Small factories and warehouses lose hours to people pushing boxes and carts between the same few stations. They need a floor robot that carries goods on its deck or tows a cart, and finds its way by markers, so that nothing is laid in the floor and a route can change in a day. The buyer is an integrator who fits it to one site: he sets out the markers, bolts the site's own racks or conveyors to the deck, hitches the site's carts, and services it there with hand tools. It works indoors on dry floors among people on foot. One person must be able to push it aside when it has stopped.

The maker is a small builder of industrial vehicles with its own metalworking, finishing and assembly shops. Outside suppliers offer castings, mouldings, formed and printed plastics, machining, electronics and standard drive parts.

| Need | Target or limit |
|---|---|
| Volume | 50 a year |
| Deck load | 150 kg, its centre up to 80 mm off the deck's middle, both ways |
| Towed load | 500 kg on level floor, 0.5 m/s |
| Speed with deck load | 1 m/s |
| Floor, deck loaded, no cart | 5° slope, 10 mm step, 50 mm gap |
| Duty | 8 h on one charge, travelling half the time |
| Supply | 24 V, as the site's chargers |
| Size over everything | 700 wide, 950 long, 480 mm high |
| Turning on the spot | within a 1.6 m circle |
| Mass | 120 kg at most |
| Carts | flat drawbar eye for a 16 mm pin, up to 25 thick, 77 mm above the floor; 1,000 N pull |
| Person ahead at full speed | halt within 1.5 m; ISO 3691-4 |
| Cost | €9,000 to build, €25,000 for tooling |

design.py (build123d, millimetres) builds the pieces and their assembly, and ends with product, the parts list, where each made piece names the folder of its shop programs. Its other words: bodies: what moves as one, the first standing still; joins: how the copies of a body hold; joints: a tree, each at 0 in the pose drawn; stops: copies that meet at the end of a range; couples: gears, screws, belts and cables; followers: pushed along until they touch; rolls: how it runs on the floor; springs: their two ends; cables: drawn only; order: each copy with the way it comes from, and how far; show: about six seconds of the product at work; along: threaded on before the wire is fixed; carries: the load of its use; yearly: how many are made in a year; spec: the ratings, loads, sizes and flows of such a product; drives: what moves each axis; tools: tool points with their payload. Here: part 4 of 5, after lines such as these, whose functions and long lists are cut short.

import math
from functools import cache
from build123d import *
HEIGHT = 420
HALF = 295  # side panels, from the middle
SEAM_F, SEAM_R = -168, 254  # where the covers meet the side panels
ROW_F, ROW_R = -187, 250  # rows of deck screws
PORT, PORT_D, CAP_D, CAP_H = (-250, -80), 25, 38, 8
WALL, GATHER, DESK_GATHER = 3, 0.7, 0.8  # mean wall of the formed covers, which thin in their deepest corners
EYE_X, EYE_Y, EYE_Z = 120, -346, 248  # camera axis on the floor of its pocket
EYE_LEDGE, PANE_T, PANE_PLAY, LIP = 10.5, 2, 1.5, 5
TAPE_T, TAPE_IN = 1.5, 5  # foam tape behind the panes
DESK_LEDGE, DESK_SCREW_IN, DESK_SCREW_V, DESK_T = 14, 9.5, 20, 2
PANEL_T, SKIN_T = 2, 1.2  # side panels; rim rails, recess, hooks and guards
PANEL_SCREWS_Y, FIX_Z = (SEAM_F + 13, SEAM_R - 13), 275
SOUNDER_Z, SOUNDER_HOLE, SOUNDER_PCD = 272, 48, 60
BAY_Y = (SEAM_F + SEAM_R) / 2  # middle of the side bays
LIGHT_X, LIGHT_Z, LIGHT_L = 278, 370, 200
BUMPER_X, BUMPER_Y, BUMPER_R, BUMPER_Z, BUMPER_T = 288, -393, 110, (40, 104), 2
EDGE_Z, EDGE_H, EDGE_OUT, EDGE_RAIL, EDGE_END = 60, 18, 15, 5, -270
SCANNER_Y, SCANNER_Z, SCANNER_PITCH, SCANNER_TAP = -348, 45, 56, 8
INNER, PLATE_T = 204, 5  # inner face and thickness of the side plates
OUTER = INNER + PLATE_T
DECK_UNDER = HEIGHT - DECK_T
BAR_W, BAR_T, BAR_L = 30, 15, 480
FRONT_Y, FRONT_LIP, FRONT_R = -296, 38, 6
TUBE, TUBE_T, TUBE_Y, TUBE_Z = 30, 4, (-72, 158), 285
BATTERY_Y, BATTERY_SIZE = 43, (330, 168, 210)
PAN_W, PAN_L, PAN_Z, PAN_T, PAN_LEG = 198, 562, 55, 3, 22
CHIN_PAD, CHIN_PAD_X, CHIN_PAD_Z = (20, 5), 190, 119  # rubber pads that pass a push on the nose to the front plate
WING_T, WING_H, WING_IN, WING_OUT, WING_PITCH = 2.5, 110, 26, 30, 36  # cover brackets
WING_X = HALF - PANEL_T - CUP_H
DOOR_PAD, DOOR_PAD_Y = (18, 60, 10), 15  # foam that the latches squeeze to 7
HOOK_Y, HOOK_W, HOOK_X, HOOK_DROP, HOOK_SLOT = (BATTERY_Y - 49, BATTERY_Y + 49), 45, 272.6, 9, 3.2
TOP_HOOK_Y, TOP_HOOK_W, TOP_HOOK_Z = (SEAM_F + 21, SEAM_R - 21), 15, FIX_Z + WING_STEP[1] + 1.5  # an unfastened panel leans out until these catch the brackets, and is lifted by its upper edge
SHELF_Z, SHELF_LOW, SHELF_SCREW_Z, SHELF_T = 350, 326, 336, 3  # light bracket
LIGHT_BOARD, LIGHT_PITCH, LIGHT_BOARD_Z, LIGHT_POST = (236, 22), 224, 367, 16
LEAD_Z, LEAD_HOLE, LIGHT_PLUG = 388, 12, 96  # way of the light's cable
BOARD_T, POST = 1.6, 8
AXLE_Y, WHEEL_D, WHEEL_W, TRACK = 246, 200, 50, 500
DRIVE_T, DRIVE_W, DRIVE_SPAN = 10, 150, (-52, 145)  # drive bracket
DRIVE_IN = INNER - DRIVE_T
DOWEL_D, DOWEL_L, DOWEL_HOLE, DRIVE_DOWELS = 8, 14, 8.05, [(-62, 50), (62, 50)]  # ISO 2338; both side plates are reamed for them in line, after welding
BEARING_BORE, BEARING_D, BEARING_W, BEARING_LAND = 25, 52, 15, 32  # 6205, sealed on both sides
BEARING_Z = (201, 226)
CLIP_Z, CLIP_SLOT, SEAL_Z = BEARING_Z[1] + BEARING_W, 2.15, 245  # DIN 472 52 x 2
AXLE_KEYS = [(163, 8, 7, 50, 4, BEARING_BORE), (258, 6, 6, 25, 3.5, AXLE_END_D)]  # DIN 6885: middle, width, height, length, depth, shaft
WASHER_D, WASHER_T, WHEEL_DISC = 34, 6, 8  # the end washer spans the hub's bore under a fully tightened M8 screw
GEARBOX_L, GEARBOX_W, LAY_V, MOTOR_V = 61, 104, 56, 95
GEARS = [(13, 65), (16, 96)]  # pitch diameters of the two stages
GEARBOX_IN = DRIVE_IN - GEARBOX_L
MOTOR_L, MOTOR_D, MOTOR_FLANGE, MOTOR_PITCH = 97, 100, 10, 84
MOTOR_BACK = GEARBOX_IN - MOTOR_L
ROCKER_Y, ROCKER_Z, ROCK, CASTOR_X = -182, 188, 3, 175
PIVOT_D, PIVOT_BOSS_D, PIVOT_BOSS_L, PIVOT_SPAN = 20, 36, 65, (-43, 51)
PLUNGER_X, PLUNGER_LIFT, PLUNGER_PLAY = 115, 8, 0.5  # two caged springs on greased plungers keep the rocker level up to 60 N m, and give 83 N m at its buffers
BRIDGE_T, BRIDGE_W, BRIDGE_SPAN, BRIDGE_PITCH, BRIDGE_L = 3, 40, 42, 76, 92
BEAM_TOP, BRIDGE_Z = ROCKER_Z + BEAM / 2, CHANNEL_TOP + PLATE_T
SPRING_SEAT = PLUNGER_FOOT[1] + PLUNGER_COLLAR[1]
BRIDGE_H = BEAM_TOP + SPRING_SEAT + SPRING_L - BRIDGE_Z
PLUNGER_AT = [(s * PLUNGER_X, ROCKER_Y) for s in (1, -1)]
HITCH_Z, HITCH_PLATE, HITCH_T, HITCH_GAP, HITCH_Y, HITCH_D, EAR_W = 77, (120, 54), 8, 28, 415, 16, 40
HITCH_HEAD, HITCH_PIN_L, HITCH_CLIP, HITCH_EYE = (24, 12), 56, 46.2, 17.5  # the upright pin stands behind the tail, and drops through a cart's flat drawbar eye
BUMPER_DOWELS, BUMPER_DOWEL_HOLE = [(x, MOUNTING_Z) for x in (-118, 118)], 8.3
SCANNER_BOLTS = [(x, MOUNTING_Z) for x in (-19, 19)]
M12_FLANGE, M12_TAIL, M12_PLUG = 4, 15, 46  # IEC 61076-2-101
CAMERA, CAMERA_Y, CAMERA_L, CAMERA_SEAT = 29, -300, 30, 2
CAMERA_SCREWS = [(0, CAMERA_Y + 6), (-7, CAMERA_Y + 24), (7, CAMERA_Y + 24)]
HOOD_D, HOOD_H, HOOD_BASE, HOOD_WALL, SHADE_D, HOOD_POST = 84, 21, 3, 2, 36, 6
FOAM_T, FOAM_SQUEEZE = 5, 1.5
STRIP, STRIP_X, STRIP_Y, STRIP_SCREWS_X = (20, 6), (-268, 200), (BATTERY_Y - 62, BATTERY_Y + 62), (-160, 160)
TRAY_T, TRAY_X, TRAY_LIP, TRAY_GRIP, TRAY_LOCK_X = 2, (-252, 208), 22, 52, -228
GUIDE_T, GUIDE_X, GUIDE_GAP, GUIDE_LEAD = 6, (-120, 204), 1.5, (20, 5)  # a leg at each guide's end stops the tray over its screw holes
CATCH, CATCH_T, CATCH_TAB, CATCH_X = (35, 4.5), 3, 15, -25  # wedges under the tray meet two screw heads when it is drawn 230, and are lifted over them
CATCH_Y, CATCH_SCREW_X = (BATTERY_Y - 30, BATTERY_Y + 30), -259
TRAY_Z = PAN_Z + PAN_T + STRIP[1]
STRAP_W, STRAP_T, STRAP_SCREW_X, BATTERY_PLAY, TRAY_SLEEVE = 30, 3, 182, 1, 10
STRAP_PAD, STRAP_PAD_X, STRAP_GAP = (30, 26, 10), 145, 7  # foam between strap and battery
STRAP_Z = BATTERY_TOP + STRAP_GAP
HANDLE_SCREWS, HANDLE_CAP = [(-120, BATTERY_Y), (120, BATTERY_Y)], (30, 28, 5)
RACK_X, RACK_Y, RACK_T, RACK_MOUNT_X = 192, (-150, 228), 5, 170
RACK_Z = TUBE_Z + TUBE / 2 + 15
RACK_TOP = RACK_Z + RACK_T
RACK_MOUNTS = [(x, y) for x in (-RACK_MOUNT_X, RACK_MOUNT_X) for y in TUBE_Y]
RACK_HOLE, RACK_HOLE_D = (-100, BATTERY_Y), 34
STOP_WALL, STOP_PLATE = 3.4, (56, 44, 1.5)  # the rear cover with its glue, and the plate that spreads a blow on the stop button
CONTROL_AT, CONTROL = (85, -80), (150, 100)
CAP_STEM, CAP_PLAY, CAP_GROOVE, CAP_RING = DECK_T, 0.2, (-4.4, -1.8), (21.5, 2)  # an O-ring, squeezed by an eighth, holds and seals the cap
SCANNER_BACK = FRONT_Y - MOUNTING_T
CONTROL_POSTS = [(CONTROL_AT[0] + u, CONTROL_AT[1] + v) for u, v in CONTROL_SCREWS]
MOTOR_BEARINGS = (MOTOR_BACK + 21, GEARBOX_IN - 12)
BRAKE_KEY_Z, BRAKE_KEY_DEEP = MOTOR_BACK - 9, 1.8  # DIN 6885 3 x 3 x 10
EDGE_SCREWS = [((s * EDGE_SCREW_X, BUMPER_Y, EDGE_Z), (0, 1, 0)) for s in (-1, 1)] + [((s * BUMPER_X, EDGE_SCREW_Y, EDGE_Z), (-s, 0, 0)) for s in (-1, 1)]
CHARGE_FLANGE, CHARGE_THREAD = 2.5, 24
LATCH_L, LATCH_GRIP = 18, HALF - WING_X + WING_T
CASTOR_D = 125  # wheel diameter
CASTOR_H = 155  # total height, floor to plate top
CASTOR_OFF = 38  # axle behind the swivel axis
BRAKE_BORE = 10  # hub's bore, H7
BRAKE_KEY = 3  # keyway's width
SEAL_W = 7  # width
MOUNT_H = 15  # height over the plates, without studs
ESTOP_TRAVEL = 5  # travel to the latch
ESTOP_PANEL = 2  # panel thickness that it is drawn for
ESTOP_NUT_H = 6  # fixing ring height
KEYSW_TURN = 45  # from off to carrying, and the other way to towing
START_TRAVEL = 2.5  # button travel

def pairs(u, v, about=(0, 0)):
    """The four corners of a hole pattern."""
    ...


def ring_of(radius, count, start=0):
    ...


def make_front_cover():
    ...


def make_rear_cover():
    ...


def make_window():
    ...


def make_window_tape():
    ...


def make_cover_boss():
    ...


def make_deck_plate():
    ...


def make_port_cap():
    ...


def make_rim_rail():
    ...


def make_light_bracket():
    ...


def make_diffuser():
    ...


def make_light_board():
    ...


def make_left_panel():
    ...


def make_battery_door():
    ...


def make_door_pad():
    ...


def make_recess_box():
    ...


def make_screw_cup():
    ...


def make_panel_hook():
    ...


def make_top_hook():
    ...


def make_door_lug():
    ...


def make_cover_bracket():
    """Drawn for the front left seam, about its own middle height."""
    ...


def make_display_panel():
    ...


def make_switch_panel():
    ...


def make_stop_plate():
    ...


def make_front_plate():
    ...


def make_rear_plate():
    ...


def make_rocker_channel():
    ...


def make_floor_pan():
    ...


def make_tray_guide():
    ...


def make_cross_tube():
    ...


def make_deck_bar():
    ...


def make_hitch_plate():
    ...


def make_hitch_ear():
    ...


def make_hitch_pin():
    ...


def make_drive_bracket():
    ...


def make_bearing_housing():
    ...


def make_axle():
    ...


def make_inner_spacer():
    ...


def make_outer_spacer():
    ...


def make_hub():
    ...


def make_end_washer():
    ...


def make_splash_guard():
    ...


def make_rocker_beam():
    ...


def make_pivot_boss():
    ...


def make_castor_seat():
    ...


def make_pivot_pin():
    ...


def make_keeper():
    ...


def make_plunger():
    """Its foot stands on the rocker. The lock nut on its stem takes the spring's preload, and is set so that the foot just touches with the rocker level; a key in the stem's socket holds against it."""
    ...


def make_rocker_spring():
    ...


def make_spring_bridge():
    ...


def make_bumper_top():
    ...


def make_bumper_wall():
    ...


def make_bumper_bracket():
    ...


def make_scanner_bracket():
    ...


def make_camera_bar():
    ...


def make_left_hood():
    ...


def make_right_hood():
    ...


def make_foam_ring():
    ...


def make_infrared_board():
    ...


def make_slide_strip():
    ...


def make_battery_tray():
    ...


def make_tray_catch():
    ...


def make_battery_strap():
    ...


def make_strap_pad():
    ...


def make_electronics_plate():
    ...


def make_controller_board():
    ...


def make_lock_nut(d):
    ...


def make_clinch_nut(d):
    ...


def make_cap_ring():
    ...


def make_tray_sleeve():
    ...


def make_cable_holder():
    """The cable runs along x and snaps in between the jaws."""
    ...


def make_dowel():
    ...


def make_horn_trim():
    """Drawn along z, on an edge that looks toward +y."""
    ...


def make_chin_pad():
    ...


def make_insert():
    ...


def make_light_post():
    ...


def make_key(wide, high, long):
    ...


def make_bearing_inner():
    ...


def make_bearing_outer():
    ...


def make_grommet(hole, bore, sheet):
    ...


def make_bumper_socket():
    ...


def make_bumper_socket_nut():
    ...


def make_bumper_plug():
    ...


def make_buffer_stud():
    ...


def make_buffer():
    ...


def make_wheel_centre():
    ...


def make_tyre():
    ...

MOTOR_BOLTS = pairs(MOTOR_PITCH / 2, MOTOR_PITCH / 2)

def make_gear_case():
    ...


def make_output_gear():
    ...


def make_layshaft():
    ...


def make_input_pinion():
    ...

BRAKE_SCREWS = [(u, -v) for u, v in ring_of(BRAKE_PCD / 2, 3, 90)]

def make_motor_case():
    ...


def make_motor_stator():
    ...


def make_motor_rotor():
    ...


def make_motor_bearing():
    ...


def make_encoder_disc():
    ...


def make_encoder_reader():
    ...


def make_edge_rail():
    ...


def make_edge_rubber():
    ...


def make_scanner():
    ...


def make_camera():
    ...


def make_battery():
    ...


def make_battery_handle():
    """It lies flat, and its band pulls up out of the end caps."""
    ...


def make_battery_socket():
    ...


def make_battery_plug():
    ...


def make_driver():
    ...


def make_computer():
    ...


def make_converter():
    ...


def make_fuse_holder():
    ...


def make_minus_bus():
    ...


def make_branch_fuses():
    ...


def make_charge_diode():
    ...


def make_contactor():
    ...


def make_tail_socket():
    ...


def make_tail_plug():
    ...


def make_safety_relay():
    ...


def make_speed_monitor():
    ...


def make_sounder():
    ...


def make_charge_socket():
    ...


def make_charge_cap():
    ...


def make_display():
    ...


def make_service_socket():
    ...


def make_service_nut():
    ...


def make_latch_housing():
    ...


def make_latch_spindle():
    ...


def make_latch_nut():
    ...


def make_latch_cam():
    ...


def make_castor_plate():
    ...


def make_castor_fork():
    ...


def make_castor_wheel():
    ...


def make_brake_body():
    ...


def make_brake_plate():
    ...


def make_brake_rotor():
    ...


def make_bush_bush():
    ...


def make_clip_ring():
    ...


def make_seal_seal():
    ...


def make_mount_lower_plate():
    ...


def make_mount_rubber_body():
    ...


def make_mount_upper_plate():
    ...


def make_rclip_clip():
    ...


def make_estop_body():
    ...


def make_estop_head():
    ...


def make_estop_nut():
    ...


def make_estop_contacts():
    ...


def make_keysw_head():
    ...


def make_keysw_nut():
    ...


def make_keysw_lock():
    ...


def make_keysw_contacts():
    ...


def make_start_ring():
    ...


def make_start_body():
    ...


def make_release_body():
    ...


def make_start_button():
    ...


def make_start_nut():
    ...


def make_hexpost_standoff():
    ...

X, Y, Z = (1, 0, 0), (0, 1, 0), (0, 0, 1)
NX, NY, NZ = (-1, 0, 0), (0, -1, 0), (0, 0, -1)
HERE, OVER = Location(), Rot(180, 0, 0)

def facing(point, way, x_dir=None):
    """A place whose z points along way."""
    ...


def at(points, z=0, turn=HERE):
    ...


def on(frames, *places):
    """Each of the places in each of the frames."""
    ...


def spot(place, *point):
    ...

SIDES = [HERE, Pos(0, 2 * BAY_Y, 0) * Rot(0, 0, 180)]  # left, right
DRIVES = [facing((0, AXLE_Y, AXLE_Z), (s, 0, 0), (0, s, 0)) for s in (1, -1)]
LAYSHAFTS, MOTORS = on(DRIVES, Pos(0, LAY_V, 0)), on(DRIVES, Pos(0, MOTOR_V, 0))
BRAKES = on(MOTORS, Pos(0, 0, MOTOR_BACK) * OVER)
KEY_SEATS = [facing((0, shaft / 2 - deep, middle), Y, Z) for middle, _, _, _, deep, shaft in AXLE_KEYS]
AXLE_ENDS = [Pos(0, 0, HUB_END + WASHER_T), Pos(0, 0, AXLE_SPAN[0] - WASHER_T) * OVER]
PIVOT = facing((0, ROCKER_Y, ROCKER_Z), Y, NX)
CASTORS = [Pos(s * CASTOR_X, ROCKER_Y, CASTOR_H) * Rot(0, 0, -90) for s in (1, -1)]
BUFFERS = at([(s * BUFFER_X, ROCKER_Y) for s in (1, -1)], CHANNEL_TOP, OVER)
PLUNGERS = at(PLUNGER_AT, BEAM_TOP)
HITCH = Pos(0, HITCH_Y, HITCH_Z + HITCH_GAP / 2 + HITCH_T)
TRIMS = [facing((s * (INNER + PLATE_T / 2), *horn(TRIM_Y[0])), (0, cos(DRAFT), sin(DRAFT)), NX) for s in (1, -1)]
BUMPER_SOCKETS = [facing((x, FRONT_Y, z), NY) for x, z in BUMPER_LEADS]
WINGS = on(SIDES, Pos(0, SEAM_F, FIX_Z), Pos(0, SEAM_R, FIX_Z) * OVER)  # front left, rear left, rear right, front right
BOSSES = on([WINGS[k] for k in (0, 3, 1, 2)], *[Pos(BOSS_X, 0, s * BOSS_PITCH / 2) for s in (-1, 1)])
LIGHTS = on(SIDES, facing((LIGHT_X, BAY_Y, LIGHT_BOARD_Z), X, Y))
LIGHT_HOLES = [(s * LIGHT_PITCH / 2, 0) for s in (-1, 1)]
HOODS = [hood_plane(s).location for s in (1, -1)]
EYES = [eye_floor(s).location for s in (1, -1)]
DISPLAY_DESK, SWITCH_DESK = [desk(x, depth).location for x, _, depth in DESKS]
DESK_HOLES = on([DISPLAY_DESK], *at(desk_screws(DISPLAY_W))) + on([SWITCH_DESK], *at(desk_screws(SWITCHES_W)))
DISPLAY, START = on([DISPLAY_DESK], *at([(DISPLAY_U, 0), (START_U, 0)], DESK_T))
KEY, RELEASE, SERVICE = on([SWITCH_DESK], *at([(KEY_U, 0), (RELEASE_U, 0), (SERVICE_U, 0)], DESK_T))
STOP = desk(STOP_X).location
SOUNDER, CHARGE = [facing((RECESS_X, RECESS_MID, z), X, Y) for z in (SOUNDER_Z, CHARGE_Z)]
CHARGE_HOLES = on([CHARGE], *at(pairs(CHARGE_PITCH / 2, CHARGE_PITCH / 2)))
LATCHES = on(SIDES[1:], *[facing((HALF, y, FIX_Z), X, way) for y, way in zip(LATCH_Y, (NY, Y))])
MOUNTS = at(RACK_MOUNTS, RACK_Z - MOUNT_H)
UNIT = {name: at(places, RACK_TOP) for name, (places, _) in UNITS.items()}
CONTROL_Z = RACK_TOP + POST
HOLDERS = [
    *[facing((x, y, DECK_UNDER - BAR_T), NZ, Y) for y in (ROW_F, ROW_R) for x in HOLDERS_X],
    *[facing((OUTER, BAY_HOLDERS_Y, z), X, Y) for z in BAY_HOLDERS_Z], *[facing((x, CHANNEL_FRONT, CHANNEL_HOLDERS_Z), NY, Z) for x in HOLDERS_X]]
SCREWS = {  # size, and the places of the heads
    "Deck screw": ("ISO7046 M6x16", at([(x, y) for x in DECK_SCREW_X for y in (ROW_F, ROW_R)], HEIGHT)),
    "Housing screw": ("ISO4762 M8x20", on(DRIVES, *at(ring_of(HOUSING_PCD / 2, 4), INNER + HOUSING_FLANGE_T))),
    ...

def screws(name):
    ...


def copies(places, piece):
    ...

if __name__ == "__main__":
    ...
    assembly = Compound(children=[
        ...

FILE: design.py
        HERE * make_front_plate(),  # Front plate-1
        HERE * make_rear_plate(),  # Rear plate-1
        HERE * make_rocker_channel(),  # Rocker channel-1
        HERE * make_floor_pan(),  # Floor pan-1
        *copies(at([(0, BATTERY_Y + s * (PAN_W / 2 - PAN_T - GUIDE_T / 2)) for s in (-1, 1)]), make_tray_guide()),  # Tray guide
        *copies(at([(0, y) for y in TUBE_Y], TUBE_Z), make_cross_tube()),  # Cross tube
        *copies(at([(0, ROW_F), (0, ROW_R)], DECK_UNDER - BAR_T), make_deck_bar()),  # Deck bar
        HERE * make_deck_plate(),  # Deck plate-1
        Pos(*PORT, HEIGHT) * make_port_cap(),  # Port cap-1
        Pos(*PORT, HEIGHT + sum(CAP_GROOVE) / 2) * make_cap_ring(),  # Cap ring-1
        HERE * make_front_cover(),  # Front cover-1
        *copies(TRIMS, make_horn_trim()),  # Horn trim
        *copies([facing((s * CHIN_PAD_X, FRONT_Y, CHIN_PAD_Z), Y) for s in (1, -1)], make_chin_pad()),  # Chin pad
        HERE * make_rear_cover(),  # Rear cover-1
        *copies(BOSSES, make_cover_boss()),  # Cover boss
        *copies(on(BOSSES, facing((0, 0, 0), Y)), make_insert()),  # Insert
        *copies([EYES[0], EYES[1] * Pos(0, 0, TAPE_T) * Rot(0, 180, 0)], make_window_tape()),  # Window tape
        *copies([EYES[0] * Pos(0, 0, TAPE_T), EYES[1] * Pos(0, 0, TAPE_T + PANE_T) * Rot(0, 180, 0)], make_window()),  # Window
        *copies(WINGS, make_cover_bracket()),  # Cover bracket
        *copies(on(WINGS[:2], facing((WING_X - WING_T, PANEL_SCREWS_Y[0] - SEAM_F, 0), NX)), make_clinch_nut(5)),  # Panel nut
        *copies(SIDES, make_rim_rail()),  # Rim rail
        *copies(on(SIDES, facing((OUTER, BAY_Y, LEAD_Z), X)), make_grommet(LEAD_HOLE, 8, SKIN_T)),  # Rail grommet
        *copies(SIDES, make_light_bracket()),  # Light bracket
        *copies(on(LIGHTS, Pos(0, LIGHT_Z - LIGHT_BOARD_Z, -SHELF_T - PANE_T)), make_diffuser()),  # Diffuser
        *copies(on(LIGHTS, *at(LIGHT_HOLES, 0, OVER)), make_light_post()),  # Light post
        *copies(on(LIGHTS, Pos(0, 0, -LIGHT_POST - BOARD_T)), make_light_board()),  # Light board
        HERE * make_left_panel(),  # Left panel-1
        HERE * make_recess_box(),  # Recess box-1
        *copies([facing((WING_X, y, FIX_Z), X) for y in PANEL_SCREWS_Y], make_screw_cup()),  # Screw cup
        SIDES[1] * make_battery_door(),  # Battery door-1
        *copies(on(SIDES[1:], *[facing((HALF - PANEL_T, y, FIX_Z), NX, Y) for y in (SEAM_F + DOOR_PAD_Y, SEAM_R - DOOR_PAD_Y)]), make_door_pad()),  # Door pad
        *copies([Pos(0, y, 0) * Rot(0, 0, turn) for turn in (0, 180) for y in HOOK_Y], make_panel_hook()),  # Panel hook
        *copies(on(SIDES, *at([(0, y) for y in TOP_HOOK_Y])), make_top_hook()),  # Top hook
        *copies(on(SIDES[1:], *at([(0, y) for y in TOP_HOOK_Y])), make_door_lug()),  # Door lug
        *copies(LATCHES, make_latch_housing()),  # Latch housing
        *copies(LATCHES, make_latch_spindle()),  # Latch spindle
        *copies(LATCHES, make_latch_nut()),  # Latch nut
        *copies(LATCHES, make_latch_cam()),  # Latch cam
        SOUNDER * make_sounder(),  # Sounder-1
        CHARGE * make_charge_socket(),  # Charge socket-1
        CHARGE * make_charge_cap(),  # Charge cap-1
        *copies(on(CHARGE_HOLES, Pos(0, 0, -SKIN_T) * OVER), make_lock_nut(3)),  # Charge socket nut
        DISPLAY_DESK * make_display_panel(),  # Display panel-1
        SWITCH_DESK * make_switch_panel(),  # Switch panel-1
        *copies(on(DESK_HOLES, Pos(0, 0, -WALL) * OVER), make_lock_nut(3)),  # Desk nut
        DISPLAY * make_display(),  # Display-1
        START * make_start_body(),  # Start switch-1
        START * make_start_button(),  # Start button-1
        START * make_start_ring(),  # Start ring-1
        START * make_start_nut(),  # Start nut-1
        KEY * make_keysw_head(),  # Key switch-1
        KEY * make_keysw_lock(),  # Key-1
        KEY * make_keysw_nut(),  # Key switch nut-1
        KEY * make_keysw_contacts(),  # Key switch contacts-1
        RELEASE * make_release_body(),  # Release switch-1
        RELEASE * make_start_button(),  # Release button-1
        RELEASE * make_start_nut(),  # Release nut-1
        SERVICE * make_service_socket(),  # Service socket-1
        SERVICE * make_service_nut(),  # Service nut-1
        STOP * make_estop_body(),  # Stop switch-1
        STOP * make_estop_head(),  # Stop button-1
        STOP * Pos(0, 0, -STOP_WALL - STOP_PLATE[2]) * make_stop_plate(),  # Stop plate-1
        STOP * Pos(0, 0, ESTOP_PANEL - STOP_WALL - STOP_PLATE[2]) * make_estop_nut(),  # Stop switch nut-1
        STOP * make_estop_contacts(),  # Stop switch contacts-1
        *copies(DRIVES, make_drive_bracket()),  # Drive bracket
        *copies(on(DRIVES, *at(DRIVE_DOWELS, DRIVE_IN)), make_dowel()),  # Drive dowel
        *copies(DRIVES, make_bearing_housing()),  # Bearing housing
        *copies(on(DRIVES, *[Pos(0, 0, z) for z in BEARING_Z]), make_bearing_outer()),  # Bearing outer ring
        *copies(on(DRIVES, *[Pos(0, 0, z) for z in BEARING_Z]), make_bearing_inner()),  # Bearing inner ring
        *copies(on(DRIVES, Pos(0, 0, BEARING_Z[0] + BEARING_W)), make_inner_spacer()),  # Inner spacer
        *copies(on(DRIVES, Pos(0, 0, BEARING_Z[0] + BEARING_W)), make_outer_spacer()),  # Outer spacer
        *copies(on(DRIVES, Pos(0, 0, CLIP_Z)), make_clip_ring()),  # Circlip
        *copies(on(DRIVES, Pos(0, 0, SEAL_Z + SEAL_W) * OVER), make_seal_seal()),  # Shaft seal
        *copies(DRIVES, make_axle()),  # Axle
        *copies(on(DRIVES, KEY_SEATS[0]), make_key(*AXLE_KEYS[0][1:4])),  # Gear key
        *copies(on(DRIVES, KEY_SEATS[1]), make_key(*AXLE_KEYS[1][1:4])),  # Hub key
        *copies(DRIVES, make_hub()),  # Hub
        *copies(on(on(DRIVES, *AXLE_ENDS), Pos(0, 0, -WASHER_T)), make_end_washer()),  # End washer
        *copies(DRIVES, make_wheel_centre()),  # Wheel centre
        *copies(DRIVES, make_tyre()),  # Tyre
        *copies(DRIVES, make_gear_case()),  # Gear case
        *copies(DRIVES, make_output_gear()),  # Output gear
        *copies(LAYSHAFTS, make_layshaft()),  # Layshaft
        *copies(MOTORS, make_input_pinion()),  # Input pinion
        *copies(MOTORS, make_motor_case()),  # Motor case
        *copies(MOTORS, make_motor_stator()),  # Motor stator
        *copies(MOTORS, make_motor_rotor()),  # Motor rotor
        *copies(on(MOTORS, *[Pos(0, 0, z) for z in MOTOR_BEARINGS]), make_motor_bearing()),  # Motor bearing
        *copies(MOTORS, make_encoder_disc()),  # Encoder disc
        *copies(MOTORS, make_encoder_reader()),  # Encoder reader
        *copies(on(MOTORS, facing((0, BRAKE_KEY_DEEP - BRAKE_BORE / 2, BRAKE_KEY_Z), NY, Z)), make_key(BRAKE_KEY, BRAKE_KEY, 10)),  # Brake key
        *copies(BRAKES, make_brake_body()),  # Brake body
        *copies(BRAKES, make_brake_plate()),  # Brake armature
        *copies(BRAKES, make_brake_rotor()),  # Brake disc
        *copies([HERE, Pos(0, 2 * AXLE_Y, 0) * Rot(0, 0, 180)], make_splash_guard()),  # Splash guard
        Pos(0, ROCKER_Y, ROCKER_Z) * make_rocker_beam(),  # Rocker beam-1
        PIVOT * make_pivot_boss(),  # Pivot boss-1
        *copies(on([PIVOT, PIVOT * OVER], Pos(0, 0, PIVOT_BOSS_L / 2)), make_bush_bush()),  # Pivot bush
        PIVOT * make_pivot_pin(),  # Pivot pin-1
        HERE * make_keeper(),  # Keeper-1
        *copies(on(CASTORS, Rot(0, 0, 90)), make_castor_seat()),  # Castor seat
        *copies(CASTORS, make_castor_plate()),  # Castor plate
        *copies(CASTORS, make_castor_fork()),  # Castor fork
        *copies(CASTORS, make_castor_wheel()),  # Castor wheel
        *copies(BUFFERS, make_buffer_stud()),  # Buffer stud
        *copies(BUFFERS, make_buffer()),  # Buffer
        *copies(PLUNGERS, make_plunger()),  # Plunger
        *copies(on(PLUNGERS, Pos(0, 0, SPRING_SEAT)), make_rocker_spring()),  # Rocker spring
        *copies(at(PLUNGER_AT, BRIDGE_Z), make_spring_bridge()),  # Spring bridge
        *copies(at(PLUNGER_AT, BRIDGE_Z + BRIDGE_H + BRIDGE_T), make_lock_nut(10)),  # Plunger nut
        HERE * make_hitch_plate(),  # Hitch plate-1
        *copies([Pos(0, 0, HITCH_Z + z) for z in (HITCH_GAP / 2, -HITCH_GAP / 2 - HITCH_T)], make_hitch_ear()),  # Hitch ear
        HITCH * make_hitch_pin(),  # Hitch pin-1
        HITCH * Pos(0, 0, -HITCH_CLIP) * make_rclip_clip(),  # Hitch clip-1
        HERE * make_bumper_top(),  # Bumper top-1
        HERE * make_bumper_wall(),  # Bumper wall-1
        HERE * make_bumper_bracket(),  # Bumper bracket-1
        *copies([facing((x, FRONT_Y + PLATE_T, z), NY) for x, z in BUMPER_DOWELS], make_dowel()),  # Bumper dowel
        HERE * make_edge_rail(),  # Edge rail-1
        HERE * make_edge_rubber(),  # Sensing edge-1
        HERE * make_scanner_bracket(),  # Scanner bracket-1
        *copies([facing((x, SCANNER_BACK - BUMPER_T, z), NY) for x, z in SCANNER_BOLTS], make_clinch_nut(5)),  # Scanner bracket nut
        *copies(BUMPER_SOCKETS, make_bumper_socket()),  # Bumper socket
        *copies(BUMPER_SOCKETS, make_bumper_socket_nut()),  # Bumper socket nut
        *copies(on(BUMPER_SOCKETS, Pos(0, 0, M12_FLANGE)), make_bumper_plug()),  # Bumper plug
        Pos(0, SCANNER_Y, SCANNER_Z) * make_scanner(),  # Laser scanner-1
        HERE * make_camera_bar(),  # Camera bar-1
        *copies(at([(EYE_X, 0), (-EYE_X, 0)], EYE_Z), make_camera()),  # Camera
        HOODS[0] * make_left_hood(),  # Left hood-1
        HOODS[1] * make_right_hood(),  # Right hood-1
        *copies(on(HOODS, Pos(0, 0, HOOD_BASE + HOOD_POST)), make_infrared_board()),  # Infrared board
        *copies(on(EYES, Pos(0, 0, TAPE_T + FOAM_SQUEEZE - FOAM_T)), make_foam_ring()),  # Foam ring
        *copies(at([(0, y) for y in STRIP_Y], PAN_Z + PAN_T), make_slide_strip()),  # Slide strip
        *copies(at([(TRAY_LOCK_X, y) for y in STRIP_Y], PAN_Z + PAN_T), make_tray_sleeve()),  # Tray sleeve
        *copies(at([(TRAY_LOCK_X, y) for y in STRIP_Y], PAN_Z, OVER), make_clinch_nut(6)),  # Pan nut
        HERE * make_battery_tray(),  # Battery tray-1
        *copies(at([(CATCH_X, y) for y in CATCH_Y], TRAY_Z), make_tray_catch()),  # Tray catch
        *copies(at([(s * STRAP_SCREW_X, BATTERY_Y) for s in (-1, 1)], TRAY_Z, OVER), make_clinch_nut(5)),  # Tray nut
        HERE * make_battery(),  # Battery-1
        HERE * make_battery_strap(),  # Battery strap-1
        *copies(at(HANDLE_SCREWS, STRAP_Z, OVER), make_clinch_nut(5)),  # Handle nut
        Pos(0, 0, STRAP_Z + STRAP_T) * make_battery_handle(),  # Battery handle-1
        *copies(at([(s * STRAP_PAD_X, BATTERY_Y) for s in (-1, 1)], STRAP_Z, OVER), make_strap_pad()),  # Strap pad
        HERE * make_battery_plug(),  # Battery plug-1
        HERE * make_battery_socket(),  # Battery socket-1
        *copies(MOUNTS, make_mount_lower_plate()),  # Mount stud
        *copies(MOUNTS, make_mount_rubber_body()),  # Mount rubber
        *copies(MOUNTS, make_mount_upper_plate()),  # Mount top
        HERE * make_electronics_plate(),  # Electronics plate-1
        *copies(at(RACK_MOUNTS, RACK_TOP), make_lock_nut(4)),  # Mount nut
        *copies(HOLDERS, make_cable_holder()),  # Cable holder
        Pos(*RACK_HOLE, RACK_Z) * make_grommet(RACK_HOLE_D, 26, RACK_T),  # Plate grommet-1
        *copies(UNIT["driver"], make_driver()),  # Motor driver
        *copies(UNIT["computer"], make_computer()),  # Image computer
        *copies(UNIT["converter"], make_converter()),  # Converter
        *copies(UNIT["fuse"], make_fuse_holder()),  # Main fuse
        *copies(UNIT["bus"], make_minus_bus()),  # Minus bus
        *copies(UNIT["branch"], make_branch_fuses()),  # Branch fuses
        *copies(UNIT["diode"], make_charge_diode()),  # Charge diode
        *copies(UNIT["tail"], make_tail_socket()),  # Tail socket
        *copies(UNIT["tail"], make_tail_plug()),  # Tail plug
        *copies(UNIT["contactor"], make_contactor()),  # Contactor
        *copies(UNIT["relay"], make_safety_relay()),  # Safety relay
        *copies(UNIT["monitor"], make_speed_monitor()),  # Speed monitor
        *copies(at(CONTROL_POSTS, RACK_TOP), make_hexpost_standoff()),  # Controller post
        Pos(*CONTROL_AT, CONTROL_Z) * make_controller_board(),  # Controller board-1
        *screws("Deck screw"),  # Deck screw
        *screws("Housing screw"),  # Housing screw
        *screws("Gearbox screw"),  # Gearbox screw
        *screws("Motor screw"),  # Motor screw
        *screws("Brake screw"),  # Brake screw
        *screws("Frame screw"),  # Frame screw
        *screws("Axle screw"),  # Axle screw
        *screws("Wheel screw"),  # Wheel screw
        *screws("Guard screw"),  # Guard screw
        *screws("Rail screw"),  # Rail screw
        *screws("Light bracket screw"),  # Light bracket screw
        *screws("Light board screw"),  # Light board screw
        *screws("Cover bracket screw"),  # Cover bracket screw
        *screws("Cover screw"),  # Cover screw
        *screws("Panel screw"),  # Panel screw
        *screws("Castor bolt"),  # Castor bolt
        *screws("Keeper screw"),  # Keeper screw
        *screws("Bridge screw"),  # Bridge screw
        *screws("Hitch screw"),  # Hitch screw
        *screws("Bumper screw"),  # Bumper screw
        *screws("Scanner screw"),  # Scanner screw
        *screws("Scanner bracket screw"),  # Scanner bracket screw
        *screws("Edge screw"),  # Edge screw
        *screws("Camera screw"),  # Camera screw
        *screws("Camera bar screw"),  # Camera bar screw
        *screws("Hood screw"),  # Hood screw
        *screws("Infrared board screw"),  # Infrared board screw
        *screws("Strip screw"),  # Strip screw
        *screws("Tray screw"),  # Tray screw
        *screws("Strap screw"),  # Strap screw
        *screws("Catch screw"),  # Catch screw
        *screws("Handle screw"),  # Handle screw
        *screws("Unit screw"),  # Unit screw
        *screws("Controller screw"),  # Controller screw
        *screws("Battery socket screw"),  # Battery socket screw
        *screws("Desk screw"),  # Desk screw
        *screws("Sounder screw"),  # Sounder screw
        *screws("Charge socket screw"),  # Charge socket screw
        *screws("Latch screw"),  # Latch screw
    ])


# ---- The product
def made(name, material, finish, **more):
    return {"folder": name.lower().replace(" ", "_"), "material": material, "finish": finish, **more}


def bought(name, material, finish, grams, *threads, **more):
    return {"bought": name, "material": material, "finish": finish, "grams": grams, **({"threads": list(threads)} if threads else {}), **more}


PITCH = {3: 0.5, 4: 0.7, 5: 0.8, 6: 1}


def thread(d, start, end, pitch=None, male=False):
    return {"male": male, "d": d, "pitch": pitch or PITCH[d], "from": list(start), "to": list(end)}


def tapped(d, points, z0, z1):
    return [thread(d, (*p, z0), (*p, z1)) for p in points]


def axial(d, z0, z1, pitch=None, male=False):
    return thread(d, (0, 0, z0), (0, 0, z1), pitch, male)


def named(name, *numbers):
    return [f"{name}-{k}" for k in numbers]


def every(name, part=1, parts=1):
    """A screw's copies, or one of the equal shares of them."""
    count = len(SCREWS[name][1]) // parts
    return named(name, *range((part - 1) * count + 1, part * count + 1))


STEEL, SHEET, ALLOY, POM = "mild steel S235", "steel DC01", "aluminium 5052-H32", "acetal (POM)"
WHITE, BLACK, GREY = "#eceef6 paint", "#0b0a14 paint", "dark grey paint"
MADE = {
    (STEEL, GREY): ["Side plate", "Front plate", "Rear plate", "Floor pan", "Tray guide", "Cross tube", "Deck bar", "Rocker beam", "Pivot boss", "Castor seat"],
    ("structural steel S355", GREY): ["Rocker channel"],
    (STEEL, "zinc steel"): ["Drive bracket", "End washer", "Keeper", "Spring bridge", "Hitch plate", "Hitch ear"],
    (STEEL, BLACK): ["Bumper top", "Bumper wall", "Bumper bracket"],
    (STEEL, WHITE): ["Screw cup"],
    (STEEL, "steel"): ["Inner spacer", "Outer spacer"],
    ("steel C45", "blackened steel"): ["Bearing housing", "Hub", "Hitch pin", "Plunger"],
    ("spring steel", GREY): ["Rocker spring"],
    ("steel C45", "steel"): ["Axle", "Pivot pin"],
    (SHEET, WHITE): ["Rim rail", "Light bracket", "Left panel", "Battery door", "Recess box", "Panel hook", "Top hook", "Door lug"],
    (SHEET, "zinc steel"): ["Cover bracket", "Splash guard", "Battery tray", "Tray catch", "Battery strap"],
    (SHEET, BLACK): ["Scanner bracket"],
    (ALLOY, WHITE): ["Deck plate", "Display panel"],
    (ALLOY, BLACK): ["Switch panel"],
    (ALLOY, "aluminium"): ["Electronics plate", "Stop plate"],
    ("aluminium 6061-T6", "black anodised aluminium"): ["Camera bar"],
    ("ABS", WHITE): ["Front cover", "Rear cover"],
    ("ABS", "white plastic"): ["Cover boss"],
    ("PA12", "black plastic"): ["Left hood", "Right hood"],
    (POM, "white plastic"): ["Port cap", "Slide strip"],
    ("acrylic", "#0a0610 plastic"): ["Window"],
    ("acrylic", "#c9d2ff plastic"): ["Diffuser"],
    ("foam", "black foam"): ["Foam ring", "Window tape", "Door pad", "Strap pad"],
    ("FR4", "green"): ["Controller board", "Light board"],
    ("FR4", "black"): ["Infrared board"]}

GEARBOX = "hollow-shaft flat gearbox 30:1, two helical stages, bore 25, 34 N m rated, 52 N m peak"
MOTOR = "brushless motor 24 V 400 W, 3000 rpm, 1.27 N m, with Hall sensors and encoder"
BRAKE = "spring-applied brake 1.3 N m, 24 V 10 W, bore 10, 66 x 29, flange"
CASTOR = "swivel castor, top plate 100 x 85, 125 x 37 crowned polyurethane, 200 kg"
WHEEL = "drive wheel 200 x 50, elastic rubber on cast iron, 6 holes on 70, 350 kg"
MOUNT = "rubber buffer mount 15 x 15 M4, two studs 13 mm"
BUFFER = "rubber stop buffer 20 x 10, stud M6 x 8"
EDGE = "safety sensing edge 15 x 18 in its rail, 4 wires, 2 NC"
STOP_SWITCH = "emergency stop button 22 mm, 30 mm head, twist release, 3 NC"
KEY_SWITCH = "panel key switch 22 mm, 3 positions, maintained, 2 NO each way"
START_SWITCH = "panel push button 19 mm, momentary, flush, 5 A, with a blue ring light 24 V"
RELEASE_SWITCH = "panel push button 19 mm, momentary, flush, 5 A, 2 NO"
LATCH = "quarter-turn cam latch 22 mm, coin slot, with spring detent"
SERVICE_SOCKET = "Ethernet panel socket, M16 rear nut"
BUMPER_SOCKET = "circular panel socket M12 A, 12 pins, 30 V 1.5 A, M16 rear nut"
BOUGHT = {
    **{name: {"bought": size} for name, (size, _) in SCREWS.items()},
    **{name: {"bought": SCREWS[name][0], "finish": "stainless steel"} for name in ("Panel screw", "Desk screw", "Charge socket screw")},
    "Deck screw": bought("cross-recessed countersunk screw ISO 7046 M6 x 16, A2", "stainless steel 304", "stainless steel", 4.2, axial(6, -3.3, -16, male=True)),
    **{name: {"bought": "CLINCH M5"} for name in ("Panel nut", "Scanner bracket nut", "Tray nut", "Handle nut")},
    "Pan nut": {"bought": "CLINCH M6"},
    **{name: {"bought": "ISO2338 8x14"} for name in ("Drive dowel", "Bumper dowel")},
    "Chin pad": {"bought": "FOOT 20x5"},
    "Horn trim": bought("self-adhesive edge trim for 5 mm plate, 9 x 12, 56 long", "rubber EPDM", "black rubber", 4.5),
    **{name: {"bought": "ISO10511 M3"} for name in ("Charge socket nut", "Desk nut")},
    "Mount nut": {"bought": "ISO10511 M4"},
    "Plunger nut": {"bought": "ISO7040 M10"},
    "Cap ring": {"bought": "ORING 21.5x2"},
    "Tray sleeve": bought("steel spacer sleeve 6.6 x 10 x 6", "zinc steel", "zinc steel", 2.1),

    "Cable holder": bought("snap-in cable holder for 4 to 5 mm, fir-tree stem for hole 6.5", "PA6", "black plastic", 0.7),
    **{name: {"bought": "BEARING 6205"} for name in ("Bearing outer ring", "Bearing inner ring")},
    "Insert": {"bought": "INSERT M5x8"},
    "Light post": {"bought": "STANDOFF M3x16"},
    "Controller post": bought("male-female hexagon standoff M3 x 8 + 6, 5.5 across flats, brass", "brass", "brass", 1.8, axial(3, -0.75, -6, male=True), axial(3, POST, 2)),
    "Gear key": bought("parallel key DIN6885 A 8 x 7 x 50, steel C45", "steel C45", "steel", 21.2),
    "Hub key": bought("parallel key DIN6885 A 6 x 6 x 25, steel C45", "steel C45", "steel", 6.7),
    "Brake key": bought("parallel key DIN6885 A 3 x 3 x 10, steel C45", "steel C45", "steel", 0.66),
    "Circlip": bought("bore circlip DIN 472 52 x 2, groove 55 x 2.15", "spring steel", "blackened spring steel", 8.8),
    "Shaft seal": bought("rotary shaft seal 35 x 52 x 7, type A, nbr", "rubber NBR", "black rubber", 17.9),
    "Pivot bush": bought("flanged sintered bush 20 x 26 x 20, flange 32 x 3", "sintered bronze", "bronze", 34),
    "Hitch clip": bought("R-clip 3.2 mm, for 12 to 16 mm pin, DIN11024, zinc-plated", "spring steel", "zinc steel", 8.9),
    "Rail grommet": bought("rubber grommet, hole 12, bore 8", "rubber", "black rubber", 1),
    "Bumper socket": bought(BUMPER_SOCKET, "nickel brass", "nickel", 21, axial(16, 0, -M12_TAIL, 1.5, True), axial(12, M12_FLANGE, -5, 1)),
    "Bumper socket nut": bought(BUMPER_SOCKET, "nickel brass", "nickel", 2.8, axial(16, -PLATE_T, -PLATE_T - 3, 1.5)),
    "Bumper plug": bought("circular cable plug M12 A, 12 pins, straight, 30 V 1.5 A", "PA6", "black plastic", 23, axial(12, 0, -8.5, 1, True)),
    "Plate grommet": bought("rubber grommet, hole 34, bore 26", "rubber", "black rubber", 6),
    "Wheel centre": bought(WHEEL, "cast iron", "grey paint", 2050),
    "Tyre": bought(WHEEL, "rubber NR", "#26262a rubber", 520),
    "Gear case": bought(GEARBOX, "aluminium A380", "aluminium", 1900, *tapped(6, [(u, MOTOR_V + v) for u, v in MOTOR_BOLTS], GEARBOX_IN, GEARBOX_IN + 12)),
    "Output gear": bought(GEARBOX, "steel", "steel", 1150),
    "Layshaft": bought(GEARBOX, "steel", "steel", 410),
    "Input pinion": bought(GEARBOX, "steel", "steel", 36),
    "Motor case": bought(MOTOR, "aluminium", "black paint", 1000, *tapped(3, BRAKE_SCREWS, MOTOR_BACK, MOTOR_BACK + 9)),
    "Motor stator": bought(MOTOR, "electrical steel", "copper", 1550),
    "Motor rotor": bought(MOTOR, "steel", "steel", 740),
    "Motor bearing": bought(MOTOR, "steel", "steel", 22),
    "Encoder disc": bought(MOTOR, "aluminium", "aluminium", 5),
    "Encoder reader": bought(MOTOR, "FR4", "green", 7),
    "Brake body": bought(BRAKE, STEEL, "zinc steel", 420),
    "Brake armature": bought(BRAKE, STEEL, "nitrided grey steel", 70),
    "Brake disc": bought(BRAKE, "steel hub, aluminium disc with linings", "black linings", 38),
    "Castor plate": bought(CASTOR, "zinc steel", "zinc steel", 304),
    "Castor fork": bought(CASTOR, "zinc steel", "zinc steel", 430),
    "Castor wheel": bought(CASTOR, "polyurethane rubber", "grey", 358),
    "Buffer stud": bought(BUFFER, "zinc steel", "zinc steel", 5, axial(6, 0, -8, male=True)),
    "Buffer": bought(BUFFER, "rubber", "black rubber", 3),
    "Mount stud": bought(MOUNT, "zinc steel", "zinc steel", 3.2, axial(4, 0, -13, male=True)),
    "Mount rubber": bought(MOUNT, "rubber NR", "black rubber", 2.4),
    "Mount top": bought(MOUNT, "zinc steel", "zinc steel", 3.2, axial(4, MOUNT_H, MOUNT_H + 13, male=True)),
    "Edge rail": bought(EDGE, "aluminium", BLACK, 200, *[thread(4, p, spot(facing(p, n), 0, 0, -EDGE_RAIL)) for p, n in EDGE_SCREWS]),
    "Sensing edge": bought(EDGE, "rubber EPDM", "#0c0b16 rubber", 110),
    "Laser scanner": bought("safety laser scanner 80 x 80 x 86, 24 V 5 W, type 3, PL d, 270 degrees, protective field 3 m, eight field sets on three pairs of inputs, two OSSD outputs and a warning output",
                            "PC", "#0b0a18 plastic", 600, *tapped(5, pairs(SCANNER_PITCH / 2, SCANNER_PITCH / 2), 0, SCANNER_TAP)),
    "Camera": bought("monochrome USB camera 29 x 29, 5 V 2 W, C-mount lens with infrared filter", "aluminium", "black paint", 110, *tapped(3, CAMERA_SCREWS, -CAMERA / 2, 5.5 - CAMERA / 2)),
    "Battery": bought("lithium iron phosphate battery 25.6 V 60 Ah with 60 A protection board, thermistor and covered poles", "ABS", "#23272e plastic", 13500),
    "Battery plug": bought("battery connector 50 A, two poles, plug half", "PC", "red plastic", 45),
    "Battery handle": bought("flat carrying handle 270 x 28, steel-cored band that pulls up out of its end caps, 25 kg", "PA6", "black plastic", 60),
    "Battery socket": bought("battery connector 50 A, two poles, fixed half", "PC", "red plastic", 45),
    "Motor driver": bought("brushless motor driver 24 V, 25 A, 40 A peak, encoder input, CAN, logic supply, quick-stop input, two-channel safe torque off", "aluminium", "black anodised aluminium", 460),
    "Image computer": bought("fanless image computer 12 V 25 W, USB 3, Ethernet and RS-232", "aluminium", "dark grey paint", 850),
    "Converter": bought("DC converter 24 V to 12 V, 5 A, potted", "aluminium", "aluminium", 110),
    "Main fuse": bought("strip fuse 50 A in its holder, two M5 studs", "PA6", "black plastic", 70),
    "Minus bus": bought("bus bar 100 A, four M5 studs", "PA6", "black plastic", 85),
    "Branch fuses": bought("fuse block with three blade fuses, 30 A, 5 A and 3 A, M5 studs", "PA6", "black plastic", 80),
    "Charge diode": bought("ideal diode module 40 A, potted, two M5 studs", "aluminium", "aluminium", 60),
    "Tail socket": bought("modular connector, 24 poles 5 A and Ethernet, keyed, fixed half", "PC", "grey plastic", 55),
    "Tail plug": bought("modular connector, 24 poles 5 A and Ethernet, keyed, plug half", "PC", "grey plastic", 50),
    "Contactor": bought("DC contactor 100 A with mirror contact and 100 ohm precharge resistor, coil 24 V 2 W with suppressor", "PA6", "black plastic", 215),
    "Safety relay": bought("configurable safety relay 24 V 3 W, PL e, five two-channel inputs, interlock, monitored reset and feedback, safe bus, three pairs of signal outputs, instant and delayed contacts 3 A",
                           "PA6", "yellow plastic", 300),
    "Speed monitor": bought("safe speed monitor 24 V 3 W for two motors with encoder and Hall sensors, PL d: limited speed, direction, stop ramp and standstill, safe bus", "PA6", "yellow plastic", 160),
    "Sounder": bought("melody sounder 24 V 3 W, panel mount", "ABS", "#15131f plastic", 120, *tapped(3, ring_of(SOUNDER_PCD / 2, 3, 90), 0, 6.5)),
    "Charge socket": bought("charging socket 30 A, two sunk contacts and two pilot contacts, square flange", "zinc", "chrome", 45, axial(CHARGE_THREAD, 14, 4, 1, True)),
    "Charge cap": bought("screw cap M24 x 1 on a wire tether, for the charging socket", "zinc", "chrome", 20, axial(CHARGE_THREAD, 5, 14, 1)),
    "Display": bought("panel display 24 V 1 W, RS-232, snap-in 68 x 30", "ABS", "black plastic", 45),
    "Start switch": bought(START_SWITCH, "stainless steel 304", "stainless steel", 21.6, axial(19, 0, -16, 1, True)),
    "Start button": bought(START_SWITCH, "stainless steel 304", "stainless steel", 3.6),
    "Start ring": bought(START_SWITCH, "PC", "#3f8cff plastic", 0.1),
    "Start nut": bought(START_SWITCH, "nickel brass", "nickel", 4.2, axial(19, -DESK_T, -DESK_T - 3, 1)),
    "Release switch": bought(RELEASE_SWITCH, "stainless steel 304", "stainless steel", 22, axial(19, 0, -16, 1, True)),
    "Release button": bought(RELEASE_SWITCH, "stainless steel 304", "stainless steel", 3.6),
    "Release nut": bought(RELEASE_SWITCH, "nickel brass", "nickel", 4.2, axial(19, -DESK_T, -DESK_T - 3, 1)),
    "Key switch": bought(KEY_SWITCH, "pa6", "black plastic", 12, axial(22, -2, -16, 1.5, True)),
    "Key": bought(KEY_SWITCH, "zinc alloy", "chrome", 24),
    "Key switch nut": bought(KEY_SWITCH, "pa6", "grey plastic", 2.5, axial(22, -DESK_T, -DESK_T - 5, 1.5)),
    "Key switch contacts": bought(KEY_SWITCH, "pa6", "grey plastic", 31),
    "Service socket": bought(SERVICE_SOCKET, "nickel brass", "nickel", 22, axial(16, 0, -12, 1.5, True)),
    "Service nut": bought(SERVICE_SOCKET, "nickel brass", "nickel", 3, axial(16, -DESK_T, -DESK_T - 3, 1.5)),
    "Stop switch": bought(STOP_SWITCH, "pa6", "yellow plastic", 14, axial(22, -13, -0.5, 1.5, True)),
    "Stop button": bought(STOP_SWITCH, "pa6", "red plastic", 9),
    "Stop switch nut": bought(STOP_SWITCH, "pa6", "grey plastic", 4, axial(22, -ESTOP_PANEL - ESTOP_NUT_H, -ESTOP_PANEL, 1.5)),
    "Stop switch contacts": bought(STOP_SWITCH, "pa6", "grey plastic", 38),
    "Latch housing": bought(LATCH, "zinc", "chrome", 32, axial(22, -1, -LATCH_L, 1.5, True)),
    "Latch spindle": bought(LATCH, "zinc", "chrome", 22, axial(5, -LATCH_L - 3.2, -10)),
    "Latch nut": bought(LATCH, "zinc steel", "zinc steel", 8, axial(22, -PANEL_T, -PANEL_T - 4, 1.5)),
    "Latch cam": bought(LATCH, "zinc steel", "zinc steel", 17)}

HANDS = {1: "left", 2: "right"}


def pair(k):
    return 2 * k - 1, 2 * k


def side(k, *names):
    return [f"{name}-{k}" for name in names]


def hinge(name, base, place, **more):
    return {"name": name, "type": "hinge", "on": base, "moves": name, "at": list(place.position), "axis": list(place.z_axis.direction), **more}


def button(name, place, travel):
    return {**hinge(name, "frame", place * OVER), "type": "slide", "range": [0, travel]}


BODIES = {"frame": ["Side plate-1"], "rocker": ["Rocker beam-1", "Pivot boss-1", *every("Castor bolt"), *[c for k in HANDS for c in side(k, "Pivot bush", "Castor seat", "Castor plate")]],
          "stop button": ["Stop button-1"], "start button": ["Start button-1"], "release button": ["Release button-1"], "key": ["Key-1"], "hitch pin": ["Hitch pin-1", "Hitch clip-1"]}
JOINTS = [hinge("rocker", "frame", PIVOT, range=[-ROCK, ROCK]),  # it rocks when a castor climbs a step or drops into a dip
          hinge("hitch pin", "frame", HITCH, slack=True), button("stop button", STOP, ESTOP_TRAVEL), button("start button", START, START_TRAVEL), button("release button", RELEASE, START_TRAVEL),
          hinge("key", "frame", KEY, range=[-KEYSW_TURN, KEYSW_TURN])]
COUPLES = []
JOINS = [
    *[[plate, c, "weld"] for plate in named("Side plate", 1, 2)  # MIG
      for c in (*side(1, "Front plate", "Rear plate", "Rocker channel", "Floor pan"), *named("Cross tube", 1, 2), *named("Deck bar", 1, 2))],
    ["Pivot boss-1", "Rocker beam-1", "weld"], ["Bumper wall-1", "Bumper top-1", "weld"], ["Bumper bracket-1", "Bumper top-1", "weld"], ["Bumper bracket-1", "Bumper wall-1", "weld"],
    ["Recess box-1", "Left panel-1", "weld"],  # TIG
    *[[f"{name}-{k}", "Left panel-1" if k < 3 else "Battery door-1", "weld"] for name in ("Panel hook", "Top hook") for k in (1, 2, 3, 4)],  # spot welds
    *[[f"Cover boss-{k}", "Front cover-1" if k < 5 else "Rear cover-1", "glue"] for k in range(1, 9)],  # methacrylate
    ["Stop plate-1", "Rear cover-1", "glue"], ["Start ring-1", "Start switch-1", "glue"],  # the switch is sold with its light ring sealed in
    *[[f"Insert-{k}", f"Cover boss-{k}", "press"] for k in range(1, 9)],  # knurled, and melted in
    *[[f"Cable holder-{k}", base, "press"]  # the stems grip by their ribs
      for k, base in enumerate(["Deck bar-1"] * 2 + ["Deck bar-2"] * 2 + ["Side plate-1"] * 4 + ["Rocker channel-1"] * 2, 1)],
    ["Cap ring-1", "Deck plate-1", "press"], ["Cap ring-1", "Port cap-1", "press"], ["Display-1", "Display panel-1", "snap"], ["Hitch clip-1", "Hitch pin-1", "snap"],
    ["Battery plug-1", "Battery socket-1", "press"], ["Tail plug-1", "Tail socket-1", "press"],  # their contacts click over each other, and they are pulled by hand
    ["Key switch contacts-1", "Key switch-1", "press"]]  # the block latches on the switch's neck
for k, hand in HANDS.items():
    BODIES |= {
        f"{hand} wheel": [*side(k, "Axle", "Gear key", "Hub key", "Inner spacer", "Hub", "Wheel centre", "Tyre", "Output gear"), *[c for n in pair(k) for c in side(n, "Bearing inner ring", "End washer", "Axle screw")], *every("Wheel screw", k, 2)],
        f"{hand} layshaft": side(k, "Layshaft"),
        f"{hand} rotor": side(k, "Motor rotor", "Input pinion", "Encoder disc", "Brake key", "Brake disc"),
        f"{hand} swivel": side(k, "Castor fork"),
        f"{hand} castor": side(k, "Castor wheel"),
        f"{hand} plunger": side(k, "Plunger", "Plunger nut"),
        f"latch {k}": side(k, "Latch spindle", "Latch cam", "Latch screw")}
    JOINTS += [
        hinge(f"{hand} wheel", "frame", DRIVES[k - 1] * Pos(0, 0, TRACK / 2), axis=list(X)),
        hinge(f"{hand} layshaft", "frame", LAYSHAFTS[k - 1] * Pos(0, 0, GEARBOX_IN + GEARBOX_L / 2), axis=list(X)),
        hinge(f"{hand} rotor", "frame", MOTORS[k - 1] * Pos(0, 0, GEARBOX_IN - MOTOR_L / 2), axis=list(X)),
        hinge(f"{hand} swivel", "rocker", CASTORS[k - 1]),
        hinge(f"{hand} castor", f"{hand} swivel", CASTORS[k - 1] * Pos(-CASTOR_OFF, 0, CASTOR_D / 2 - CASTOR_H), axis=list(X)),
        hinge(f"{hand} plunger", "frame", PLUNGERS[k - 1], type="slide", range=[0, PLUNGER_LIFT]),
        hinge(f"latch {k}", "frame", LATCHES[k - 1], range=[0, 90], holds_by=side(k, "Latch spindle", "Latch housing"))]
    COUPLES += [
        {"follows": f"{hand} layshaft", "drive": f"{hand} wheel", "ratio": -GEARS[1][1] / GEARS[1][0], "between": side(k, "Layshaft", "Output gear"), "unit": True},
        {"follows": f"{hand} rotor", "drive": f"{hand} layshaft", "ratio": -GEARS[0][1] / GEARS[0][0], "between": side(k, "Input pinion", "Layshaft"), "unit": True}]
    JOINS += [
        *[[*side(k, a), b, "weld"] for a, b in (("Castor seat", "Rocker beam-1"), ("Hitch ear", "Hitch plate-1"), ("Screw cup", "Left panel-1"),
                                                      ("Door lug", "Battery door-1"), ("Tray guide", "Floor pan-1"), ("Tray catch", "Battery tray-1"))],
        # Bushes, seals and clinch parts are sold oversize or knurled, and drawn at their holes' sizes
        *[[*side(k, a), b, "press"] for a, b in (("Pivot bush", "Pivot boss-1"), ("Scanner bracket nut", "Scanner bracket-1"), ("Tray nut", "Battery tray-1"), ("Pan nut", "Floor pan-1"),
                                                       ("Handle nut", "Battery strap-1"), ("Bumper dowel", "Front plate-1"))],
        *[[dowel, f"Drive bracket-{k}", "press"] for dowel in named("Drive dowel", *pair(k))],
        [*side(k, "Horn trim", "Side plate"), "glue"], [f"Chin pad-{k}", "Front plate-1", "glue"], [f"Door pad-{k}", "Battery door-1", "glue"], [f"Strap pad-{k}", "Battery strap-1", "glue"],
        [*side(k, "Panel nut", "Cover bracket"), "press"], [*side(k, "Shaft seal", "Bearing housing"), "press"], [*side(k, "Circlip", "Bearing housing"), "snap"],
        [*side(k, "Input pinion", "Motor rotor"), "press"],  # the pinion slides onto the shaft's flat, which drives it
        *[[post, f"Light bracket-{k}", "press"] for post in named("Light post", *pair(k))],
        *[[ring, f"Axle-{k}", "press"] for ring in named("Bearing inner ring", *pair(k))],
        [*side(k, "Diffuser", "Light bracket"), "glue"], [f"Foam ring-{k}", f"{hand.title()} hood-1", "glue"],
        [f"Window tape-{k}", "Front cover-1", "glue"], [*side(k, "Window", "Window tape"), "glue"]]


def put(names, way=Z, travel=120):
    """A step of the assembly; the way is a direction, or a place along whose z the piece comes."""
    way = way.z_axis.direction if isinstance(way, Location) else way
    return {"put": [names] if isinstance(names, str) else names, "from": [round(c, 4) + 0 for c in way], "travel": travel}


def along(names, *moves):
    return {"put": [names] if isinstance(names, str) else names, "path": [list(m) for m in moves]}


def drive_in(name, part=1, parts=1):
    """Steps for a screw's copies, one for each way that they point."""
    ways = {}
    for copy in every(name, part, parts):
        way = SCREWS[name][1][int(copy.split("-")[1]) - 1].z_axis.direction
        ways.setdefault(tuple(round(c, 4) + 0 for c in way), []).append(copy)
    return [put(names, way, float(SCREWS[name][0].split("x")[1]) + 10) for way, names in ways.items()]


def group(name, *steps):
    return {"group": name, "steps": list(steps)}


def drive_group(k):
    out, inward = (X, NX) if k == 1 else (NX, X)
    one = lambda *names: side(k, *names)
    bearing = lambda n: side(n, "Bearing outer ring", "Bearing inner ring")
    return group(
        f"{HANDS[k]} drive", put(one("Axle")), put(bearing(2 * k - 1), out), put(one("Inner spacer"), out), put(one("Bearing housing"), inward), put(one("Outer spacer"), out), put(bearing(2 * k), out), put(one("Circlip"), out),
        along(one("Hub key"), (0, 0, 4), [40 * c for c in out]), put(one("Shaft seal"), out), put(one("Drive bracket"), inward), put(named("Drive dowel", *pair(k)), out, 30), *drive_in("Housing screw", k, 2),
        put(one("Hub"), out), put(f"End washer-{2 * k - 1}", out), *drive_in("Axle screw", 2 * k - 1, 4), put(one("Gear key")),
        put(one("Gear case", "Output gear", "Layshaft", "Input pinion"), inward), *drive_in("Gearbox screw", k, 2), put(f"End washer-{2 * k}", inward), *drive_in("Axle screw", 2 * k, 4),
        put(one("Motor case", "Motor stator", "Motor rotor", "Encoder disc", "Encoder reader") + named("Motor bearing", *pair(k)), inward), *drive_in("Motor screw", k, 2),
        put(one("Brake key"), NZ), put(one("Brake body", "Brake armature", "Brake disc"), inward), *drive_in("Brake screw", k, 2))


def side_steps(k):
    """What is screwed to the outside of a side plate."""
    out, inward = (X, NX) if k == 1 else (NX, X)
    return [
        along(f"@{HANDS[k]} drive", [(DOWEL_L - DRIVE_T + 0.5) * c for c in inward], (0, 0, -220)), *drive_in("Frame screw", k, 2), put(side(k, "Splash guard"), out), *drive_in("Guard screw", k, 2),
        put(side(k, "Wheel centre", "Tyre"), out), *drive_in("Wheel screw", k, 2),
        group(f"{HANDS[k]} rail", put(side(k, "Rim rail")), put(side(k, "Rail grommet"), inward)), put(f"@{HANDS[k]} rail", out), *drive_in("Rail screw", k, 2),
        group(f"{HANDS[k]} light", put(side(k, "Light bracket")), put(named("Light post", *pair(k)), out), put(side(k, "Diffuser"), inward), put(side(k, "Light board"), inward), *drive_in("Light board screw", k, 2)),
        put(f"@{HANDS[k]} light", out), *drive_in("Light bracket screw", k, 2)]


def cover_steps(first, way):
    bosses = range(first, first + 4)
    return [step for k in bosses for step in (group(f"boss {k}", put(f"Cover boss-{k}"), put(f"Insert-{k}", way)), put(f"@boss {k}", way))]


def cover_screws(first, back):
    return [along(named("Cover screw", k, k + 1), (0, back, 0), (out, 0, 0)) for k, out in ((first, 60), (first + 2, -60))]


def behind(place):
    return place * OVER


LATCH_WAYS = [[(130, 0, 0), (0, 45, 0), (0, 0, 110), (0, -115, 0), (0, 0, 80)], [(130, 0, 0), (0, -60, 0), (0, 0, 110), (0, 120, 0), (0, 0, 80)]]
ORDER = [
    group("pan", put("Floor pan-1"), put(named("Tray guide", 1, 2)), put(named("Pan nut", 1, 2), NZ)),
    put("Side plate-1"), put([*side(1, "Front plate", "Rear plate", "Rocker channel"), *named("Cross tube", 1, 2)], NX), put("Side plate-2", NX),
    along("@pan", (0, 0, 2 * PAN_T), (-PAN_L, 0, 0)), put(named("Deck bar", 1, 2)),
    put(named("Cable holder", 1, 2, 3, 4), NZ, 20), put(named("Cable holder", 5, 6, 7, 8), X, 20), put(named("Cable holder", 9, 10), NY, 20),
    put([*named("Bumper dowel", 1, 2), *named("Bumper socket", 1, 2), *named("Chin pad", 1, 2)], NY, 30), put(named("Bumper socket nut", 1, 2), Y, 30), put(named("Horn trim", 1, 2), Z, 30),
    *[put(side(k, "Buffer stud", "Buffer"), NZ) for k in HANDS],
    group("rocker", put("Rocker beam-1"), put("Pivot boss-1", Y), put(named("Castor seat", 1, 2), NZ), put("Pivot bush-1", Y), put("Pivot bush-2", NY),
          *[put(side(k, "Castor plate", "Castor fork", "Castor wheel"), NZ) for k in HANDS], along(named("Castor bolt", 1, 3, 5, 7), (0, 0, -14), (-60, 0, 0)), along(named("Castor bolt", 2, 4, 6, 8), (0, 0, -14), (60, 0, 0))),
    put("@rocker", NZ), put("Pivot pin-1", Y), put("Keeper-1"), *drive_in("Keeper screw"),
    *[step for k in HANDS for step in (group(f"plunger {k}", *[put(side(k, name)) for name in ("Plunger", "Rocker spring", "Spring bridge", "Plunger nut")]), along(f"@plunger {k}", (0, 0, 30), (0, 60, 0), (0, 0, 180)))], *drive_in("Bridge screw"),
    drive_group(1), *side_steps(1), drive_group(2), *side_steps(2),
    group("hitch", put("Hitch plate-1"), put(named("Hitch ear", 1, 2), Y)), put("@hitch", Y), *drive_in("Hitch screw"),
    put(named("Slide strip", 1, 2)), *drive_in("Strip screw"), put(named("Tray sleeve", 1, 2), Z, 20),
    group("cameras", put("Camera bar-1"), put(named("Camera", 1, 2)), *drive_in("Camera screw"), put(["Left hood-1", "Right hood-1"], NY), *drive_in("Hood screw"),
          put(named("Infrared board", 1, 2), NY), *drive_in("Infrared board screw"), put(named("Foam ring", 1, 2), NY)),
    put("@cameras"), *drive_in("Camera bar screw"),
    *[put(side(k, "Mount stud", "Mount rubber", "Mount top")) for k in (1, 2, 3, 4)],
    group("electronics", put("Electronics plate-1"), put("Plate grommet-1"), put("Battery socket-1", NZ), *drive_in("Battery socket screw"),
          put([*named("Motor driver", 1, 2), *side(1, "Image computer", "Converter", "Main fuse", "Minus bus", "Branch fuses", "Charge diode", "Contactor", "Safety relay", "Speed monitor", "Tail socket")]), *drive_in("Unit screw"),
          put(named("Controller post", *range(1, 7))), put("Controller board-1"), *drive_in("Controller screw")),
    put("@electronics"), put(named("Mount nut", 1, 2, 3, 4), Z, 20),
    *[step for k in (1, 2) for step in (group(f"bracket {k}", put(f"Cover bracket-{k}"), put(f"Panel nut-{k}", NX)), put(f"@bracket {k}", X))],
    put(named("Cover bracket", 3, 4), NX), *drive_in("Cover bracket screw"),
    group("nose", put("Front cover-1"), *cover_steps(1, Y), put(named("Window tape", 1, 2), NY), put(named("Window", 1, 2), NY)), put("@nose", NY), *cover_screws(1, 40),
    group("tail", put("Rear cover-1"), *cover_steps(5, NY), put(["Display panel-1", "Switch panel-1"], Y), *drive_in("Desk screw"),
          put(named("Desk nut", 1, 2, 3, 4), behind(DISPLAY)), put(named("Desk nut", 5, 6, 7, 8), behind(KEY)),
          put("Display-1", DISPLAY), put(side(1, "Start switch", "Start button", "Start ring"), START), put("Start nut-1", behind(START)),
          put(side(1, "Release switch", "Release button"), RELEASE), put("Release nut-1", behind(RELEASE)), put("Service socket-1", SERVICE), put("Service nut-1", behind(SERVICE)),
          put(["Key switch-1", "Key-1"], KEY), put("Key switch nut-1", behind(KEY)), put("Key switch contacts-1", behind(KEY)),
          put("Stop plate-1", behind(STOP)), put(["Stop switch-1", "Stop button-1"], STOP), put("Stop switch nut-1", behind(STOP)), put("Stop switch contacts-1", behind(STOP))),
    put("Tail plug-1", Y, 60), put("@tail", Y), *cover_screws(5, -40), put("Hitch pin-1", Z, HITCH_PIN_L + 4), put("Hitch clip-1", NX),
    group("scanner", put("Scanner bracket-1"), put(named("Scanner bracket nut", 1, 2), NY), put("Laser scanner-1"), *drive_in("Scanner screw")),
    group("bumper", put("Bumper top-1"), put("Bumper wall-1", NZ), put("Bumper bracket-1", NZ), put(["Edge rail-1", "Sensing edge-1"], NY), *drive_in("Edge screw"),
          put("@scanner", NZ), *drive_in("Scanner bracket screw")),
